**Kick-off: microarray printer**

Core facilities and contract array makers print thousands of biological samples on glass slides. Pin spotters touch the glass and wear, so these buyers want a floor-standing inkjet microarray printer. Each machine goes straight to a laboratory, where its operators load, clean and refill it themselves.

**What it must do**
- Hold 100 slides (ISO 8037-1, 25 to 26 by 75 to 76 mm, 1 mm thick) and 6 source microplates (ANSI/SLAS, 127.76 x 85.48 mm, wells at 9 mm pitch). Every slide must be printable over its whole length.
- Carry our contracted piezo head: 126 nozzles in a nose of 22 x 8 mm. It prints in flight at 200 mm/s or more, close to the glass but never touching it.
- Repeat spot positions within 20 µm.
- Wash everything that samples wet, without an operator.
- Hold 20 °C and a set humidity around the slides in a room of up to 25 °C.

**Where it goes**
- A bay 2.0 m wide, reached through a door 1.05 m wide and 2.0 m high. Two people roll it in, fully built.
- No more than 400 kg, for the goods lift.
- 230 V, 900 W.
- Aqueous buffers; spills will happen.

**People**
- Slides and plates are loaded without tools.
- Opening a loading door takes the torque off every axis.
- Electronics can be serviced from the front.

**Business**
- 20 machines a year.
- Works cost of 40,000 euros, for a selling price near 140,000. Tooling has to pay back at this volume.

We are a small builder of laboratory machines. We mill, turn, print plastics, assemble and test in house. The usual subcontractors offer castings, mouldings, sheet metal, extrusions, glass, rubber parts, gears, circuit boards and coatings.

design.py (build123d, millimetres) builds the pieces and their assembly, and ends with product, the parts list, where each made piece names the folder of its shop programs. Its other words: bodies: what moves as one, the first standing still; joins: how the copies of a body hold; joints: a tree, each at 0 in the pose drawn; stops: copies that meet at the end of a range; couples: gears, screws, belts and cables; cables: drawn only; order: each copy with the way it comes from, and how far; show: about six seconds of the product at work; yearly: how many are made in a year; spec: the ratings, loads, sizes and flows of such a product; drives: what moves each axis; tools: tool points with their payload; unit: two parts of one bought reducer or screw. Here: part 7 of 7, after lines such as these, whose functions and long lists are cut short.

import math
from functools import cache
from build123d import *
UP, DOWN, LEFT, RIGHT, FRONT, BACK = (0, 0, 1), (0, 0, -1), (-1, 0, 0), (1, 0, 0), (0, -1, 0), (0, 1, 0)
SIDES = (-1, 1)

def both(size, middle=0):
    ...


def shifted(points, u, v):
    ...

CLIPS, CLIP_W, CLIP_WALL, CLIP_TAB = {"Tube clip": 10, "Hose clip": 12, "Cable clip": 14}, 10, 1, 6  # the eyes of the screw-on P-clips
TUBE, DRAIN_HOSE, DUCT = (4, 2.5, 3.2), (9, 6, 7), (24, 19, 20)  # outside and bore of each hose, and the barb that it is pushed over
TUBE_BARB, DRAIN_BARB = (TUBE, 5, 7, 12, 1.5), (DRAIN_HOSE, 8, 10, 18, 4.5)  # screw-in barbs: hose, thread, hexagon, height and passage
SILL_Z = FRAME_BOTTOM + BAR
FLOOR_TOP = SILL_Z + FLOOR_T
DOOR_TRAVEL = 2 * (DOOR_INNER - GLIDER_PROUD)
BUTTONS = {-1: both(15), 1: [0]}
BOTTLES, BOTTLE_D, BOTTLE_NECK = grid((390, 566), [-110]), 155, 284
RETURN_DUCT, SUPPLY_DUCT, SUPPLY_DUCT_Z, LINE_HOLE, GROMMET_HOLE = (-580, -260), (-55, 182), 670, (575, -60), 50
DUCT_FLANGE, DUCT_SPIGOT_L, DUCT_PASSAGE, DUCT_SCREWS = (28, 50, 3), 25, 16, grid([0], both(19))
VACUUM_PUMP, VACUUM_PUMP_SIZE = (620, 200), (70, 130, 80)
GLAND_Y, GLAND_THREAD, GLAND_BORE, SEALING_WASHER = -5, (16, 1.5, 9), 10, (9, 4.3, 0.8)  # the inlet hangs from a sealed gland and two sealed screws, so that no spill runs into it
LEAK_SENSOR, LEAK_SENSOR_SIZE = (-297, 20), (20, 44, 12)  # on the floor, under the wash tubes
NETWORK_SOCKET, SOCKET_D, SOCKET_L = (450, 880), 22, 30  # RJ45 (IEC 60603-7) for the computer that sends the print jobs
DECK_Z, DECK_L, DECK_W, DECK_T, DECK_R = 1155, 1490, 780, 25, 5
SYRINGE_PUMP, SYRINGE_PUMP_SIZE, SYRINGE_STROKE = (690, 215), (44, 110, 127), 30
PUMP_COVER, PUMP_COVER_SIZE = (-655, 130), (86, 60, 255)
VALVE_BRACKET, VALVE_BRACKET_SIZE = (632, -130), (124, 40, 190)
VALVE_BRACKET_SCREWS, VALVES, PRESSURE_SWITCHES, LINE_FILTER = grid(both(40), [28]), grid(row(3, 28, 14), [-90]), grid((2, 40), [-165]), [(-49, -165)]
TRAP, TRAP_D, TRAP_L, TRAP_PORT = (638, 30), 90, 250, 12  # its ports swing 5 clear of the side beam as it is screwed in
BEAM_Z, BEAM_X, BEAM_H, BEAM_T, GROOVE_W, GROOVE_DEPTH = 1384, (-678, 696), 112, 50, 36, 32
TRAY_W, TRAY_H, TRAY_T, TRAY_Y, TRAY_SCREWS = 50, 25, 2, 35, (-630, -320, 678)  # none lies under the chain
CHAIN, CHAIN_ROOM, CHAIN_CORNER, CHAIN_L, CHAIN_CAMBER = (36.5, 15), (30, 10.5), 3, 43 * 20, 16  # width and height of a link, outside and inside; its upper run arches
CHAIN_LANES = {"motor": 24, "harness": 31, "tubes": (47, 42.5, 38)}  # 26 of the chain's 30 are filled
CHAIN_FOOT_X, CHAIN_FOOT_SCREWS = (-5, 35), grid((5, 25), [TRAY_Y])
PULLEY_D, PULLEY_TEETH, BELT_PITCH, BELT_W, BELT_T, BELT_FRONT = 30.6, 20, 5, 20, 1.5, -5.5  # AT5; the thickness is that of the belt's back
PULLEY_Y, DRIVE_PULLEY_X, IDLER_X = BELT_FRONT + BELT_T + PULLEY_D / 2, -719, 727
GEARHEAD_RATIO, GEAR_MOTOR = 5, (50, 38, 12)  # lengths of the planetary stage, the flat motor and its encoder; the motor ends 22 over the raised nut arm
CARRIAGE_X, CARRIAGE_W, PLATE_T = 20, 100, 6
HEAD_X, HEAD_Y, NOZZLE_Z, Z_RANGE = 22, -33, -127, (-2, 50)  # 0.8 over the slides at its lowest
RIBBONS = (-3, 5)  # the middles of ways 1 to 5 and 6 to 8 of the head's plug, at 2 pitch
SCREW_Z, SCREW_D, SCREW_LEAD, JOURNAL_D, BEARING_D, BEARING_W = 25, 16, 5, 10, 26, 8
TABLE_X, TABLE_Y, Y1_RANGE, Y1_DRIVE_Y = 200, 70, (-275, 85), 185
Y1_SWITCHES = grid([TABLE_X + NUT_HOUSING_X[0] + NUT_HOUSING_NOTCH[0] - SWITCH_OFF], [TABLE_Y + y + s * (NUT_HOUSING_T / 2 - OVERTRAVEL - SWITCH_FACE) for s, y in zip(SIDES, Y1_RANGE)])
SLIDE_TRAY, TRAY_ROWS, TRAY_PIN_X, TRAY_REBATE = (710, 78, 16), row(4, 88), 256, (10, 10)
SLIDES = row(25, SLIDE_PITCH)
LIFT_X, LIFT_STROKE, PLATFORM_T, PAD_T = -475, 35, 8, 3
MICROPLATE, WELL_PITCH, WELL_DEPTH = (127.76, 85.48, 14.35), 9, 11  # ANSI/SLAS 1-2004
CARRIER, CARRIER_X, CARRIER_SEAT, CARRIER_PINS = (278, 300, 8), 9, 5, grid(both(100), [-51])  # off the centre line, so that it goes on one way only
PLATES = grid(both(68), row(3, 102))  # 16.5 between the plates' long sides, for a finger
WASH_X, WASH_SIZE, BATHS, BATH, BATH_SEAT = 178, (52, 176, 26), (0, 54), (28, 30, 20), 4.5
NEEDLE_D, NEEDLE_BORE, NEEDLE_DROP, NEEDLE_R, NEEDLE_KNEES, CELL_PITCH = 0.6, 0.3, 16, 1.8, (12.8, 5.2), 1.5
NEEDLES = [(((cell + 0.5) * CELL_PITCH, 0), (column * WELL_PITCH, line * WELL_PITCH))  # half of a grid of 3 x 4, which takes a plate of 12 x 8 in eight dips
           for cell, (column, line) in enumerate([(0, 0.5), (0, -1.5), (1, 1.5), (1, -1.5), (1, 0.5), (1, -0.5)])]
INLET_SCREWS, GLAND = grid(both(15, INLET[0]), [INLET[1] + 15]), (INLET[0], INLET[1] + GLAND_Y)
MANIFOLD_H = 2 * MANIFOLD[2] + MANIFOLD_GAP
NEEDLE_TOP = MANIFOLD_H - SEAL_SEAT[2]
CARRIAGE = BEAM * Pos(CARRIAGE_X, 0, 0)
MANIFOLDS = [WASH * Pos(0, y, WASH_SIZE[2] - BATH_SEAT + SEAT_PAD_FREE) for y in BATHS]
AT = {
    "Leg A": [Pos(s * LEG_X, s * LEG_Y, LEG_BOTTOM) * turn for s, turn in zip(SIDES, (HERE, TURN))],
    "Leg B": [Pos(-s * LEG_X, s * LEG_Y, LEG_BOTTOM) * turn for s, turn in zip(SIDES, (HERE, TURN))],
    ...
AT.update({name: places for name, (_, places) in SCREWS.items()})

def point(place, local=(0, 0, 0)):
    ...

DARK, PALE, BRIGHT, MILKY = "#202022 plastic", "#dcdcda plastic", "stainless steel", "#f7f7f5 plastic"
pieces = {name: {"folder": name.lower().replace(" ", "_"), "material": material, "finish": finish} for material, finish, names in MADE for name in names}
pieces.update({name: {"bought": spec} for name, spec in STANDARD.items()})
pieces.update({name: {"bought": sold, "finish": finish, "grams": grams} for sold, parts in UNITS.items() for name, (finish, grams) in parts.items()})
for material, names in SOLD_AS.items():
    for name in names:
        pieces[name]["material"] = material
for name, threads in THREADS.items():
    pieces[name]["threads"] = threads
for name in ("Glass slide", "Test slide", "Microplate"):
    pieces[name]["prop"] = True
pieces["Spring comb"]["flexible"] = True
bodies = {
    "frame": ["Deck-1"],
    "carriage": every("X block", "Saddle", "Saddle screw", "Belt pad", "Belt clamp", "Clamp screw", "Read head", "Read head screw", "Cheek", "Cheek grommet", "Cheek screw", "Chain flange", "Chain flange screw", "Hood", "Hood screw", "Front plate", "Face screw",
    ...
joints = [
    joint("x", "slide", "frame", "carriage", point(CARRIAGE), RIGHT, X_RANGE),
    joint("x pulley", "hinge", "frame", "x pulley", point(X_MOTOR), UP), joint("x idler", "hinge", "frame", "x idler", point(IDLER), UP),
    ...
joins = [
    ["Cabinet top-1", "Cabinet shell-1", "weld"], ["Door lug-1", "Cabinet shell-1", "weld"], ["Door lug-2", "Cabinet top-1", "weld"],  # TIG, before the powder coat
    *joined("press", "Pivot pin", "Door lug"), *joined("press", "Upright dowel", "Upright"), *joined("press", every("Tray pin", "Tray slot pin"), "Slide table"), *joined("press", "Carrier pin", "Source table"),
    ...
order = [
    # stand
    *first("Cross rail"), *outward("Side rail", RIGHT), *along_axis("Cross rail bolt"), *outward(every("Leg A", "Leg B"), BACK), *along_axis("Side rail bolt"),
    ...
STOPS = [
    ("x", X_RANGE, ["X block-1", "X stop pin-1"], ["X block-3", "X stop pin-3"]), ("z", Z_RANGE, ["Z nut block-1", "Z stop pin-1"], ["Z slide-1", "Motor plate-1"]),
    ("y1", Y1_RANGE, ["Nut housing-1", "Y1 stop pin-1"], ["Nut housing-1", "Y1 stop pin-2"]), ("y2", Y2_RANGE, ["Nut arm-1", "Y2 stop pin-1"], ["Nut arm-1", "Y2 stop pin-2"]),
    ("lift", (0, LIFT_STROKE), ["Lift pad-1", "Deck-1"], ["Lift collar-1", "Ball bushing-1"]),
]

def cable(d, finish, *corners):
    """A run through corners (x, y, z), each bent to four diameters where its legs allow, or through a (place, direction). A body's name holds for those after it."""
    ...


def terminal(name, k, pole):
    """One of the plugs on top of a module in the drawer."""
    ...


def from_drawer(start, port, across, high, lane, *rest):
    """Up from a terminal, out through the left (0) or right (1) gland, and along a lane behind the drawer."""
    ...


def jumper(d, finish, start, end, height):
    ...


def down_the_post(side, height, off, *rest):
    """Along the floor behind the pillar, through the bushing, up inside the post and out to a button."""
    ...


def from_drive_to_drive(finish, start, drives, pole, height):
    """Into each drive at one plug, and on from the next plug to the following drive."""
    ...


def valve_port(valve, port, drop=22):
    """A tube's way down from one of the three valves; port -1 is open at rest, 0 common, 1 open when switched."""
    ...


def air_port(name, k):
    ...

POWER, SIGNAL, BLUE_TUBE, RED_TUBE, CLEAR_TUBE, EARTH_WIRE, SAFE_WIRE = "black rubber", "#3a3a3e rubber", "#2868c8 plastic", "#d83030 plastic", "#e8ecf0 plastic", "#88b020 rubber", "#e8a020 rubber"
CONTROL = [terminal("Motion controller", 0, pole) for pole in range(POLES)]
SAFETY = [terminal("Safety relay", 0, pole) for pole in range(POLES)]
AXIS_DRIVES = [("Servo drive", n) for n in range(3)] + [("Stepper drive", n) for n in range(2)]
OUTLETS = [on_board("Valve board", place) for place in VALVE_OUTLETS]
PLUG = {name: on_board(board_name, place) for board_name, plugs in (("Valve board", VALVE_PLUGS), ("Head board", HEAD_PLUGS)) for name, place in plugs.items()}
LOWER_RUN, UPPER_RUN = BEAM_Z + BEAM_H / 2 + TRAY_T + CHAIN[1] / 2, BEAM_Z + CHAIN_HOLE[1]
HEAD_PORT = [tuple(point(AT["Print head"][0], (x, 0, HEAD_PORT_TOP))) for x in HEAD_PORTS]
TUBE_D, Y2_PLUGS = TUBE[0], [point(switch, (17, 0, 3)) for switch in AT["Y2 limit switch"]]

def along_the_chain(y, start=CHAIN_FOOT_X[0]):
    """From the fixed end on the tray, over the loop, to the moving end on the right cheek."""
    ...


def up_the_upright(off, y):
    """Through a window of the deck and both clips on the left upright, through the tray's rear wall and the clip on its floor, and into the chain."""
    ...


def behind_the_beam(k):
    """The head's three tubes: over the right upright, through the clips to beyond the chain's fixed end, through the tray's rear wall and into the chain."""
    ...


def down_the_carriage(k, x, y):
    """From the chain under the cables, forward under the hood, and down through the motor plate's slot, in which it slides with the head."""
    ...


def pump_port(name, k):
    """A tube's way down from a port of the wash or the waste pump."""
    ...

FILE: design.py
def from_the_bath(k, port):
    """Down through the deck's slot, up again to the clip, and behind the lift to a pump. The loop is 390 long; the far ends of Y2 and the lift need 280."""
    (x, y, z), lane, turn = point(AT["Wash barb"][k], (0, 0, TUBE_BARB[3])), 226 + 5 * k, 2 * math.pi * k / len(AT["Wash barb"])
    eye = CLIPS["Hose clip"] / 2 + CLIP_WALL
    u, _, v = point(AT["Hose clip"][0], (CLIP_TAB + eye + 3.6 * math.cos(turn), 0, eye + 3.6 * math.sin(turn)))
    rise = HEAD_Y + 3.6 * math.sin(turn)
    return ("source table", ((x, y, z), DOWN), ((x, y, 1045), DOWN), "frame", ((-258, (y + rise) / 2, 1005), RIGHT), ((u, rise, 1045), UP), (u, rise, v), (u, lane, v),
            (port[0][0], lane, v), (port[0][0], lane, port[1][2]), *port[::-1])


def from_the_drain(k):
    """Down through the deck's slot, and aside to where the two gravity drains meet."""
    x, y, z = point(AT["Drain barb"][k], (0, 0, DRAIN_BARB[3]))
    return "source table", ((x, y, z), DOWN), ((x, y, 1115), DOWN), ((x - 22, HEAD_Y - 22, 990), DOWN)


def into_the_cabinet(k, x):
    """From the junction box down beside the return duct, and along the back wall to the base of one unit."""
    hole, z = shifted([(-15, 8), (-17, 0), (-15, -8)], *RETURN_DUCT)[k], 722 - 7 * k
    return ((-720, -70 - 10 * k, 947), (-720, -70 - 10 * k, 870), (-670, hole[1], 870), (*hole, 870), (*hole, z), (hole[0], -32, z), (x, -32, z), (x, -32, 330), (x, -60, 330))


# Rails: 230 V 10 A from the fused inlet to the contactor's live side, and from there to the logic supply and, through the junction box, the climate units;
# 48 V 10 A from the drive supply, behind the contactor, through the fuse block (1.5 mm2 in, 1 mm2 out) to three servo drives (X, Y1, Y2; 8 A peak, 7.5 A fuses) and two stepper drives (Z 1.7 A, lift 3 A; 4 A fuses);
# 24 V 6 A from the logic supply to the controller, the logic inputs of all five drives (1 A), safety relay, fan, lamp and, through the controller, the head board; 5 V from the head board to the read head;
# safe 24 V 3 A from the safety relay's second output to the syringe pump and the valve board, which switches three valves and the vacuum, wash and waste pumps.
# The emergency stop and both door switches open the safety relay. Its third and fourth outputs are the two channels of every drive's safe torque off, which takes the torque off all five motors within 25 ms;
# the servo drives then brake on their windings. It also drops the contactor, as a second means, and the safe 24 V of the syringe and the pumps, and tells the controller. Drives and encoders keep their logic supply and their positions.
# It closes again only when Start is pressed while the contactor's mirror contact is shut. Limit and home switches, Halt, the pressure sensors and the leak sensor, which stops the wash pump, are inputs of the controller.
# Each motor has a screened cable straight from its drive, with the windings, the encoder and the motor's earth. There is no brake: both vertical screws lock themselves.
# The screened harness from the controller takes 24 V and the firing lines to the head board, and brings back the X scale and Z home. Print jobs come through the network socket.
# One climate controller runs the cooler. The other reads the humidity sensor and switches either the dehumidifier or the humidifier, through a cable with two switched cores; the air pump always runs.
# Each cable holds both leads of its circuit, and each mains cable a protective earth core too.
cables = [
    # mains
    cable(7, POWER, *from_drawer(terminal("Contactor", 0, 8), 1, 12, -8, GLAND[1] - 1.5, (GLAND[0], GLAND[1] - 1.5, 900), (GLAND[0], GLAND[1] - 1.5, SILL_Z - GLAND_THREAD[2]))),
    jumper(7, POWER, terminal("Contactor", 0, 5), terminal("Logic supply", 0, 8), 1010), jumper(7, POWER, terminal("Contactor", 0, 0), terminal("Drive supply", 0, 7), 1000),
    cable(7, POWER, *from_drawer(terminal("Contactor", 0, 7), 0, -13, -8, 215, (-560, 215, 850), (-560, 100, 850), (-725, 30, 850), (-725, -30, 880), (-725, -30, 947))),
    cable(7, POWER, (-712, -10, 975), (-712, 158, 975), (-790, 158, 975), (-790, 89, 975)),
    cable(7, POWER, (-826, 89, 974), (-826, 117, 974), (-826, 117, 1010)), cable(7, POWER, (-890, 89, 974), (-890, 125, 974), (-840, 125, 974), (-840, 89, 974)),
    cable(7, POWER, (-905, 89, 975), (-905, 150, 975), (-720, 150, 975), (-720, -10, 975)),
    *(cable(6, POWER, *into_the_cabinet(k, x)) for k, x in enumerate((-530, -310, -140))),
    # earth: the inlet to the floor's stud; from there to the deck, the drawer and the junction box
    cable(3, EARTH_WIRE, (GLAND[0], GLAND[1] + 3.5, SILL_Z - GLAND_THREAD[2]), (GLAND[0], GLAND[1] + 3.5, 865), (600, 330, 865), (585, 330, 820), (564, 330, 820)),
    cable(3, EARTH_WIRE, (556, 330, 820), (535, 330, 820), (535, 335, 1090), (580, 320, 1128), (596, 320, 1128)),
    cable(3, EARTH_WIRE, (431, -65, 841.5), *from_drawer((445, -65, 841.5), 1, 4, 3, 300, (560, 300, 820), (560, 326, 820))),
    cable(3, EARTH_WIRE, (560, 334, 820), (560, 350, 820), (-670, 350, 820), (-738, 250, 820), (-738, -50, 820), (-738, -50, 947)),
    # from the drawer's stud to its lid and both supplies
    cable(3, EARTH_WIRE, (423, -65, 841.5), (400, -65, 841.5), (400, -65, 1024), (423, -65, 1024)),
    *(cable(3, EARTH_WIRE, (427, -65 + 4 * s, 841.5), (427, -65 + 20 * s, 841.5), (427, -65 + 20 * s, 1018), (*end[:2], 1018), end) for s, end in zip(SIDES, (terminal("Logic supply", 0, 7), terminal("Drive supply", 0, 8)))),
    # from the junction box to the left panel, the cabinet and the control box, and from that to the cooler
    cable(3, EARTH_WIRE, (-725, -10, 1020), (-725, 35, 1020), (-748, 35, 1020), (-748, 12, 1020)),
    cable(3, EARTH_WIRE, (-733, -100, 947), (-733, -100, 865), (-675, -276, 865), (-590, -276, 865), (-590, -276, 690), (-638, -210, 560), (-643, -40, 300), (-580, -40, 272.5), (-424, -40, 272.5)),
    cable(3, EARTH_WIRE, (-733, -10, 983), (-733, 151, 983), (-795, 151, 983), (-820, 162, 952), (-840, 154, 952), (-855, 154, 952)), cable(3, EARTH_WIRE, (-859, 150, 952), (-859, 136, 952), (-859, 136, 1010)),
    # supplies and signals in the drawer
    jumper(7, POWER, terminal("Drive supply", 0, 0), terminal("Fuse block", 0, 8), 945),
    *(jumper(6, POWER, terminal("Fuse block", 0, 6 - k), terminal(name, n, 0), 940) for k, (name, n) in enumerate(AXIS_DRIVES)),
    *(jumper(3, SIGNAL, CONTROL[k], terminal(name, n, 3), 930 + 4 * k) for k, (name, n) in enumerate(AXIS_DRIVES)),
    *from_drive_to_drive(POWER, terminal("Logic supply", 0, 5), [AXIS_DRIVES[k] for k in (3, 4, 0, 1, 2)], 4, 928),  # 24 V for the drives' logic
    *from_drive_to_drive(SAFE_WIRE, SAFETY[9], [AXIS_DRIVES[k] for k in (2, 1, 0, 4, 3)], 1, 933),  # safe torque off, two channels
    jumper(5, POWER, terminal("Logic supply", 0, 0), CONTROL[8], 898), jumper(5, POWER, terminal("Logic supply", 0, 3), SAFETY[2], 992), jumper(5, POWER, SAFETY[0], PLUG["supply"], 985),
    jumper(3, SIGNAL, CONTROL[5], PLUG["control"], 904), jumper(3, SIGNAL, CONTROL[5], SAFETY[1], 988), jumper(4, POWER, SAFETY[3], terminal("Contactor", 0, 2), 975),
    *(cable(4, POWER, start, (*start[:2], 990), (x, y, 990), (x, y, z), (x, end, z))
      for start, (x, y, z, end) in ((terminal("Logic supply", 0, 2), (422, 60, 918, 92)), (terminal("Logic supply", 0, 1), (412, -310, 953, -341)))),
    cable(6, SIGNAL, *from_drawer(CONTROL[6], 1, -3, 3, 340, (NETWORK_SOCKET[0], 340, NETWORK_SOCKET[1]), tuple(point(AT["Network socket"][0], (0, 0, -SOCKET_L))))),
    # motors; the syringe pump has a data lead and a supply
    cable(8, POWER, *from_drawer(terminal("Servo drive", 0, 6), 0, -12, 4, 330, (-604, 315, 1060), (-604, 315, 1185), (-640, 360, 1185), (-719, 350, 1185), (-719, 150, 1185), (-719, 90, 1267), (-719, PULLEY_Y + 28, 1267))),
    cable(8, POWER, *from_drawer(terminal("Servo drive", 1, 6), 1, -12, 4, 260, (300, 275, 1030), (275, 320, 1090), (275, 320, 1180), (228.5, 320, 1180))),
    cable(8, POWER, *from_drawer(terminal("Servo drive", 2, 6), 0, -3, 12, 300, (-595, 315, 1070), ((-595, 315, 1280), UP), "lift", ((-629, 310, 1315), LEFT), ((-663, 304, 1280), DOWN), ((-663, 304, 1214), DOWN))),
    cable(6, POWER, *from_drawer(terminal("Stepper drive", 1, 8), 0, -4, -13, 150, (-400, 150, 900), "lift", (-440, 70, 870), (-475, 70, 918), (-475, 23, 918))),
    cable(4, SIGNAL, *from_drawer(CONTROL[6], 1, -2, 13, 140, (672, 140, 1040), (672, 108, 1080), (672, 108, 1205), (672, 160, 1205))),
    cable(5, POWER, *from_drawer(SAFETY[4], 1, 8, 9, 135, (672, 135, 1050), (672, 115, 1085), (672, 115, 1190), (672, 160, 1190))),
    cable(CHAIN[1], DARK, *along_the_chain(TRAY_Y, CHAIN_FOOT_X[1])),
    # the Z motor's cable, the harness, and the carriage's own leads
    cable(6, POWER, *from_drawer(terminal("Stepper drive", 0, 8), 0, 7, 9, 268, *up_the_upright(-4, CHAIN_LANES["motor"]), (30, CHAIN_LANES["motor"], UPPER_RUN), (CARRIAGE_X, HEAD_Y, UPPER_RUN - 3), (CARRIAGE_X, HEAD_Y, 1556))),
    cable(8, POWER, *from_drawer(CONTROL[7], 0, 13, 3, 278, *up_the_upright(3, CHAIN_LANES["harness"]), (PLUG["harness"][0], CHAIN_LANES["harness"], UPPER_RUN), PLUG["harness"])),
    cable(3, SIGNAL, "carriage", PLUG["home"], (*PLUG["home"][:2], 1530), (52, 0, 1530), (52, -26, 1526), (52, -26, 1482), (-5, -26, 1482), (-5, -26, 1466)),
    cable(3, SIGNAL, "carriage", PLUG["scale"], (*PLUG["scale"][:2], 1550), (-5, TRAY_Y, UPPER_RUN), (-46, TRAY_Y, UPPER_RUN), (-68, 15, 1570), (-58, -15, 1535), (-32, -40, 1520), (-32, -40, 1345),
          (-32, -30, 1316), (-54, -14, 1314), (-50, -9, 1331), (2, -9, 1331)),
    # the head's eight ways run as two ribbons from one plug: five for its logic, and three for the firing rail and its returns
    *(cable(1, "#c88830 plastic", "carriage", (x, y, z), (x, y, 1522), (52 + s, -5, 1522), (52 + s, -33, 1520), (52 + s, -33, 1470), "head", (42 + middle, -33, 1340), (42 + middle, -33, 1303))
      for s, middle in zip(SIDES, RIBBONS) for x, y, z in [Vector(PLUG["head"]) + (middle, 0, 0)]),
    # switches and sensors
    cable(3, SIGNAL, *from_drawer(CONTROL[0], 0, 5, -13, 250, (-386, 250, 1040), (-386, 300, 1080), (-386, 300, 1290), (-320, 170, 1345), (-320, 56, 1345), (-580, 56, 1345), (-580, 56, 1324), (-580, 4, 1324), (-602, 4, 1324))),
    cable(3, SIGNAL, *from_drawer(CONTROL[1], 1, 6, 16, 170, (566, 170, 1100), (566, 170, 1324), (566, 4, 1324), (602, 4, 1324))),

    *(cable(3, SIGNAL, *from_drawer(CONTROL[2], 0, 9 + 4 * k, -9 + 3 * k, 290 + 5 * k, (x + 40, 290 + 5 * k, 1040), (x, 320, 1100), (x, 320, 1168), (x, 270, 1157), (x, y, 1157), (switch - 4, y, 1157)))
      for k, (x, (switch, y)) in enumerate(zip((127, 131), Y1_SWITCHES))),
    cable(3, SIGNAL, *from_drawer(CONTROL[3], 0, -17, -1, 305, (-600, 305, 1040), ((-600, 307, 1200), UP), "lift", ((-608, 290, 1220), FRONT), ((-616, 273, 1200), DOWN), (-616, 273, 1168),
                                  (-616, 100, 1168), (-620, Y2_PLUGS[0][1] - 20, 1169), (Y2_PLUGS[0][0], Y2_PLUGS[0][1] - 20, 1169), Y2_PLUGS[0])),
    cable(3, SIGNAL, *from_drawer(CONTROL[3], 0, -11, 12, 323, (-600, 323, 1040), ((-600, 323, 1205), UP), "lift", ((-604, 300, 1228), FRONT), ((-606, 277, 1205), DOWN), (-606, 277, 1169), Y2_PLUGS[1])),
    cable(3, SIGNAL, *from_drawer(CONTROL[4], 0, 4, 17, 240, (-374, 240, 1040), (-374, 304, 1080), (-374, 304, 1172), (-341, 260, 1159), (-341, 167, 1159))),
    cable(3, SIGNAL, (100, 405, 1355), (100, 405, 1020), (-660, 405, 1020), (-670, 320, 990), (-722, 280, 983), (-722, 157, 983), (-932, 157, 983), (-932, 89, 983)),
    *(cable(3, POWER, *down_the_post(-1, height, 1.6 * s, *from_drawer(start, 0, -6 + s, 4 * s, 132 + 2 * s, (-330 + 3 * s, 132 + 2 * s, 828), (-545 + 3 * s, 132 + 2 * s, 828), (-684 + 3 * s, -150, 828))))
      for s, height, start in zip(SIDES, BUTTONS[-1], (CONTROL[4], SAFETY[5]))),
    cable(3, POWER, *down_the_post(1, 0, 0, *from_drawer(SAFETY[8], 1, 17, 1, 128, (684, 110, 828), (730, 0, 820)))),
    cable(3, SIGNAL, *from_drawer(CONTROL[9], 0, 12, -14, 146, (LEAK_SENSOR[0], 146, 824), (LEAK_SENSOR[0], LEAK_SENSOR[1] + LEAK_SENSOR_SIZE[1] / 2, 824))),
    cable(3, POWER, *from_drawer(SAFETY[6], 0, 1, 5, 140, (-340, 140, 822), (-560, 140, 822), (-666, -120, 822), (-666, -365, 822), (-666, -380, 854), (-666, -404, 854), (-666, -404, 834))),
    cable(3, POWER, *from_drawer(SAFETY[7], 1, 14, 9, 130, (666, 116, 822), (666, -365, 822), (666, -380, 854), (666, -404, 854), (666, -404, 834))),
    # valves, pressure sensors and pumps
    *(cable(3, POWER, *from_drawer(OUTLETS[k], 1, -4 + 4 * k, -10, 146 + 4 * k, (552 + 4 * k, 146 + 4 * k, 930), (552 + 4 * k, -175, 1000), (VALVE_BRACKET[0] + x, -175, 1105), (VALVE_BRACKET[0] + x, -143, 1105), (VALVE_BRACKET[0] + x, -143, 1081)))
      for k, (x, _) in enumerate(VALVES)),
    *(cable(3, SIGNAL, *from_drawer(CONTROL[k], 1, -4 + 4 * k, -16, 164 + 4 * k, (570 + 4 * k, 164 + 4 * k, 860), (570 + 4 * k, -200, 860), (VALVE_BRACKET[0] + x + 10, -200, 890), (VALVE_BRACKET[0] + x + 10, -142, 905), (VALVE_BRACKET[0] + x + 10, -142, 949)))
      for k, (x, _) in enumerate(PRESSURE_SWITCHES)),
    cable(4, POWER, *from_drawer(OUTLETS[3], 1, -13, -8, 230, (VACUUM_PUMP[0], 230, 920), (VACUUM_PUMP[0], 230, 880))),
    *(cable(4, POWER, *from_drawer(outlet, 0, across, -2, lane, (PUMP_COVER[0], lane, z), (PUMP_COVER[0], 214, z))) for outlet, across, lane, z in ((OUTLETS[4], 5, 262, 1055), (OUTLETS[5], 0, 257, 930))),
    # buffer: from the bottle through the filter to the syringe, which empties into the head, and to the wash pump, which fills the baths to their weirs in 7 s and feeds the wiper's jets
    cable(TUBE_D, BLUE_TUBE, (583.2, -110, 335), (583.2, -110, 735), (520, -110, 755), (545, -30, 760), (586, -49, 770), (586, -49, 850), (583, -150, 890), (583, -150, 939)),
    cable(TUBE_D, BLUE_TUBE, (583, -150, 991), (583, -150, 1020), (592, -200, 1020), (660, -200, 1030), (704, -180, 1036), (704, -90, 1036), (690, -20, 1036), (694, 60, 1080), (678, 103, 1100), (678, 104, 1230),
          (645, 112, 1268), (645, 143, 1268), (668, 143, 1268)),
    cable(TUBE_D, BLUE_TUBE, (583, -150, 997), (583, -205, 997), (590, -210, 900), (560, -160, 835), (545, 222, 835), (-625, 222, 835), (-625, 200, 981), *pump_port("Wash pump", 3)[::-1]),
    cable(TUBE_D, BLUE_TUBE, *pump_port("Wash pump", 4), (-632.5, 170, 982)), cable(TUBE_D, BLUE_TUBE, *pump_port("Wash pump", 5), (-629.5, 182, 983)),
    *(cable(TUBE_D, BLUE_TUBE, *from_the_bath(k, pump_port("Wash pump", k))) for k in range(3)),
    cable(TUBE_D, CLEAR_TUBE, (712, 143, 1268), (728, 143, 1268), (728, 120, 1330), (675, 100, 1462), *behind_the_beam(0), *down_the_carriage(0, 57, HEAD_Y), (*HEAD_PORT[1][:2], 1340), HEAD_PORT[1]),
    # the head's other port: open to the reservoir, whose level lies under the nozzles, for printing; shut by the first valve, so that the syringe draws samples or purges through the nozzles;
    # open to waste through the first and third for priming. The third's spare port is plugged, and tubes that meet have a tee; plug and tees are left out
    cable(TUBE_D, CLEAR_TUBE, *valve_port(0, 0, 26), (618, -210, 990), (700, -210, 1010), (716, -180, 1015), (716, -20, 1020), (698, 76, 1035), (664, 112, 1085), (664, 112, 1230), (668, 88, 1465),
          *behind_the_beam(1), *down_the_carriage(1, 47, HEAD_Y), (47, HEAD_Y, 1370), (*HEAD_PORT[0][:2], 1330), HEAD_PORT[0]),
    cable(TUBE_D, CLEAR_TUBE, *valve_port(0, -1), (611, -185, 994), (665, -195, 1020), (709, -180, 1028), (709, -20, 1030), (696, 70, 1040), (679, 116, 1085), (679, 116, 1200), (720, 70, 1300), (730, -200, 1320), (712.3, -318, 1330), (712.3, -318, 1160)),
    cable(TUBE_D, BLUE_TUBE, *valve_port(0, 1), (625, -190, 994), (674, -190, 994), *valve_port(2, 0)[::-1]),
    cable(TUBE_D, BLUE_TUBE, (634, -142, 941), (634, -142, 915), (618, -175, 915), (618, -175, 990)),
    # waste: the baths' drains through the pump to one port of the bottle; the priming valve and the trap's drain to the other
    *(cable(TUBE_D, CLEAR_TUBE, *from_the_bath(k + 1, pump_port("Waste pump", k))) for k in (2, 3)),
    cable(TUBE_D, RED_TUBE, *pump_port("Waste pump", 0), (-670, 200, 850), (-640, 232, 828), (535, 232, 828), (560, 0, 845), (568, -66, 845), (568, -66, 745), (450, -100, 690), (400, -110, 745), (373, -110, 715), (373, -110, 635)),
    cable(TUBE_D, RED_TUBE, *pump_port("Waste pump", 1), (-670, 180, 857)),
    cable(TUBE_D, RED_TUBE, *valve_port(2, 1), (681, -200, 985), (660, -190, 870), (630, -66, 845), (583, -66, 845), (583, -66, 725), (480, -100, 670), (440, -110, 700), (407, -110, 690), (407, -110, 635)),
    cable(TUBE_D, RED_TUBE, (*TRAP, 868), (*TRAP, 848), (612, -66, 845)),
    # overflow: the wiper's trough and the baths' well drain by gravity, through a hose that falls all the way, under the drawer to the waste bottle; 500 of fall drive far more than the 300 ml/min of the wash pump
    cable(DRAIN_HOSE[0], CLEAR_TUBE, *from_the_drain(0)),
    cable(DRAIN_HOSE[0], CLEAR_TUBE, *from_the_drain(1), "frame", ((-170, -55, 827), RIGHT), ((547, -55, 826), RIGHT), ((578, -55, 795), DOWN), (578, -55, 750), (BOTTLES[0][0], -50, 725), (*BOTTLES[0], 700), (*BOTTLES[0], 620)),
    # vacuum: pump, trap, second valve and the dock at the head. At rest the valve is open to the trap, so a manifold stays on through a stop; the second sensor tells whether one hangs there
    cable(TUBE_D, BLUE_TUBE, (634, 162, 898), (634, 162, 1092), (TRAP[0], 110, 1092), (TRAP[0], 87, 1092)),
    cable(TUBE_D, BLUE_TUBE, (TRAP[0], -27, 1092), (TRAP[0], -60, 1092), (680, -75, 1025), (704, -100, 1010), (704, -180, 1000), (639, -180, 1000), *valve_port(1, -1, 16)[::-1]),
    cable(TUBE_D, CLEAR_TUBE, *valve_port(1, 0, 14), (646, -200, 1002), (712, -190, 1020), (712, -20, 1025), (696, 70, 1044), (666, 104, 1090), (666, 104, 1230), (660, 80, 1468),
          *behind_the_beam(2), *down_the_carriage(2, 52, -39), (48, -43.5, 1330), (48, -43.5, 1277)),
    cable(TUBE_D, BLUE_TUBE, (672, -142, 941), (672, -142, 915), (646, -172, 915), (646, -172, 1002)),
    # air: from under the deck through the pump and its filter, the dehumidifier and the humidifier, and back up through the deck behind the slides
    cable(DUCT[0], PALE, (-571, -260, FLOOR_TOP + 4), (-571, -260, 720), (-560, -210, 620), air_port("Air pump", 0)),
    jumper(DUCT[0], PALE, air_port("Air pump", 1), air_port("Dehumidifier", 0), 700), jumper(DUCT[0], PALE, air_port("Dehumidifier", 1), air_port("Humidifier", 0), 700),
    cable(DUCT[0], PALE, (air_port("Humidifier", 1), UP), ((SUPPLY_DUCT[0], -110, SUPPLY_DUCT_Z), BACK), (*SUPPLY_DUCT, SUPPLY_DUCT_Z), (*SUPPLY_DUCT, DECK_Z - DECK_T - DUCT_FLANGE[2] - DUCT_SPIGOT_L)),
]

MOTOR_TORQUE, MOTOR_PEAK = 0.4, 1.2  # N m, of the size 23 servo
BELT_PULL = GEARHEAD_RATIO * 0.9 * 2000 * math.pi / (PULLEY_TEETH * BELT_PITCH)  # N for each N m
SCREW_PUSH = 0.9 * 2000 * math.pi / SCREW_LEAD
LEAD = 2  # of both trapezoidal screws
DOCK_X = LIFT_X + WASH_X - CARRIAGE_X - HEAD_X
DOCK_LIFT = BEAM_Z + NOZZLE_Z - point(MANIFOLDS[0])[2] - MANIFOLD_H
WELL_X, WELL_Y = LIFT_X + CARRIER_X + PLATES[-1][0] + 1.5 * WELL_PITCH - CARRIAGE_X - HEAD_X, -PLATES[-1][1] - 2 * WELL_PITCH
DIP_LIFT = BEAM_Z + NOZZLE_Z - MANIFOLD_H - NEEDLE_DROP - 0.3 - point(AT["Microplate"][0], (0, 0, MICROPLATE[2] - WELL_DEPTH))[2]  # the needles stop 0.3 over the wells' bottoms
PASS_X = both(SLIDES[-1] + 20, TABLE_X - CARRIAGE_X - HEAD_X)

product = {
    "name": "Inkjet microarray printer, Cartesian laboratory robot",
    "yearly": 20,
    "pieces": pieces,
    "bodies": bodies,
    "joins": joins,
    "joints": joints,
    "stops": [{"joint": name, "at": at, "between": pair} for name, span, *pairs in STOPS for at, pair in zip(span, pairs)],
    "couples": [
        {"follows": "x pulley", "drive": "x", "ratio": 360 / (PULLEY_TEETH * BELT_PITCH), "between": ["Drive pulley-1", "Belt pad-1"], "belt": "Belt-1"},  # it is the pulley and the screws that drive their slides
        {"follows": "x idler", "drive": "x pulley", "between": ["Idler pulley-1", "Drive pulley-1"], "belt": "Belt-1"},
        {"follows": "z screw", "drive": "z", "ratio": -360 / LEAD, "between": ["Z lead screw-1", "Z nut-1"], "unit": True},
        {"follows": "lift screw", "drive": "lift", "ratio": 360 / LEAD, "between": ["Lift lead screw-1", "Lift nut-1"], "unit": True},
        *({"follows": f"y{k} screw", "drive": f"y{k}", "ratio": -360 / SCREW_LEAD, "between": [f"Y{k} ball screw-1", f"Y{k} ball nut-1"], "unit": True} for k in (1, 2)),
    ],
    "drives": [
        {"joint": "x", "by": ["X motor-1", "X motor shaft-1"], "rated": round(MOTOR_TORQUE * BELT_PULL), "peak": round(MOTOR_PEAK * BELT_PULL), "speed": 500},
        {"joint": "z", "by": ["Z motor-1", "Z lead screw-1"], "rated": 100, "peak": 200, "speed": 30},
        {"joint": "lift", "by": ["Lift motor-1", "Lift lead screw-1"], "rated": 400, "peak": 550, "speed": 20},
        *({"joint": f"y{k}", "by": [f"Y motor-{k}", f"Y motor shaft-{k}"], "rated": round(MOTOR_TORQUE * SCREW_PUSH), "peak": round(MOTOR_PEAK * SCREW_PUSH), "speed": 100} for k in (1, 2)),
        {"joint": "syringe", "by": ["Syringe pump-1", "Syringe plunger-1"], "rated": 60, "peak": 80, "speed": 10},
    ],
    "tools": [{"on": "Print head-1", "at": point(CARRIAGE, (HEAD_X, HEAD_Y, NOZZLE_Z)), "payload_kg": 0.08}],
    "cables": cables,
    "order": order,
    "show": [
        {"move": {"x": DOCK_X}, "seconds": 0.6}, {"move": {"lift": DOCK_LIFT}, "seconds": 0.3}, {"move": {"lift": 0, "z": 30}, "seconds": 0.3},
        {"move": {"x": WELL_X, "y2": WELL_Y}, "seconds": 0.4}, {"move": {"lift": DIP_LIFT, "z": 0}, "seconds": 0.3}, {"move": {"syringe": SYRINGE_STROKE}, "seconds": 0.3}, {"move": {"lift": 0, "z": 30}, "seconds": 0.3},
        {"move": {"x": DOCK_X, "y2": 0}, "seconds": 0.4}, {"move": {"lift": DOCK_LIFT, "z": 0}, "seconds": 0.3}, {"move": {"lift": 0}, "seconds": 0.2},
        {"move": {"x": PASS_X[0]}, "seconds": 0.3}, {"move": {"x": PASS_X[1]}, "seconds": 1, "steady": True}, {"move": {"y1": TRAY_ROWS[0] - TRAY_ROWS[-1]}, "seconds": 0.5}, {"move": {"x": PASS_X[0]}, "seconds": 1, "steady": True},
        {"move": {"x": 0, "y1": 0, "syringe": 0}, "seconds": 0.5}, {"move": {"right door": DOOR_TRAVEL}, "seconds": 0.5}, {"move": {"right door": 0}, "seconds": 0.5},
    ],
    "spec": {"grams": 332000, "volts": 230, "watts": 900, "flows": [
        {"of": "water", "bar": 1, "in": point(AT["Capillary A"][0], (math.dist(*NEEDLES[0]), 0, 1 - NEEDLE_DROP)), "out": point(AT["Capillary A"][0], (0, 0, NEEDLE_TOP - 1)), "bore": 0.2}]},
}
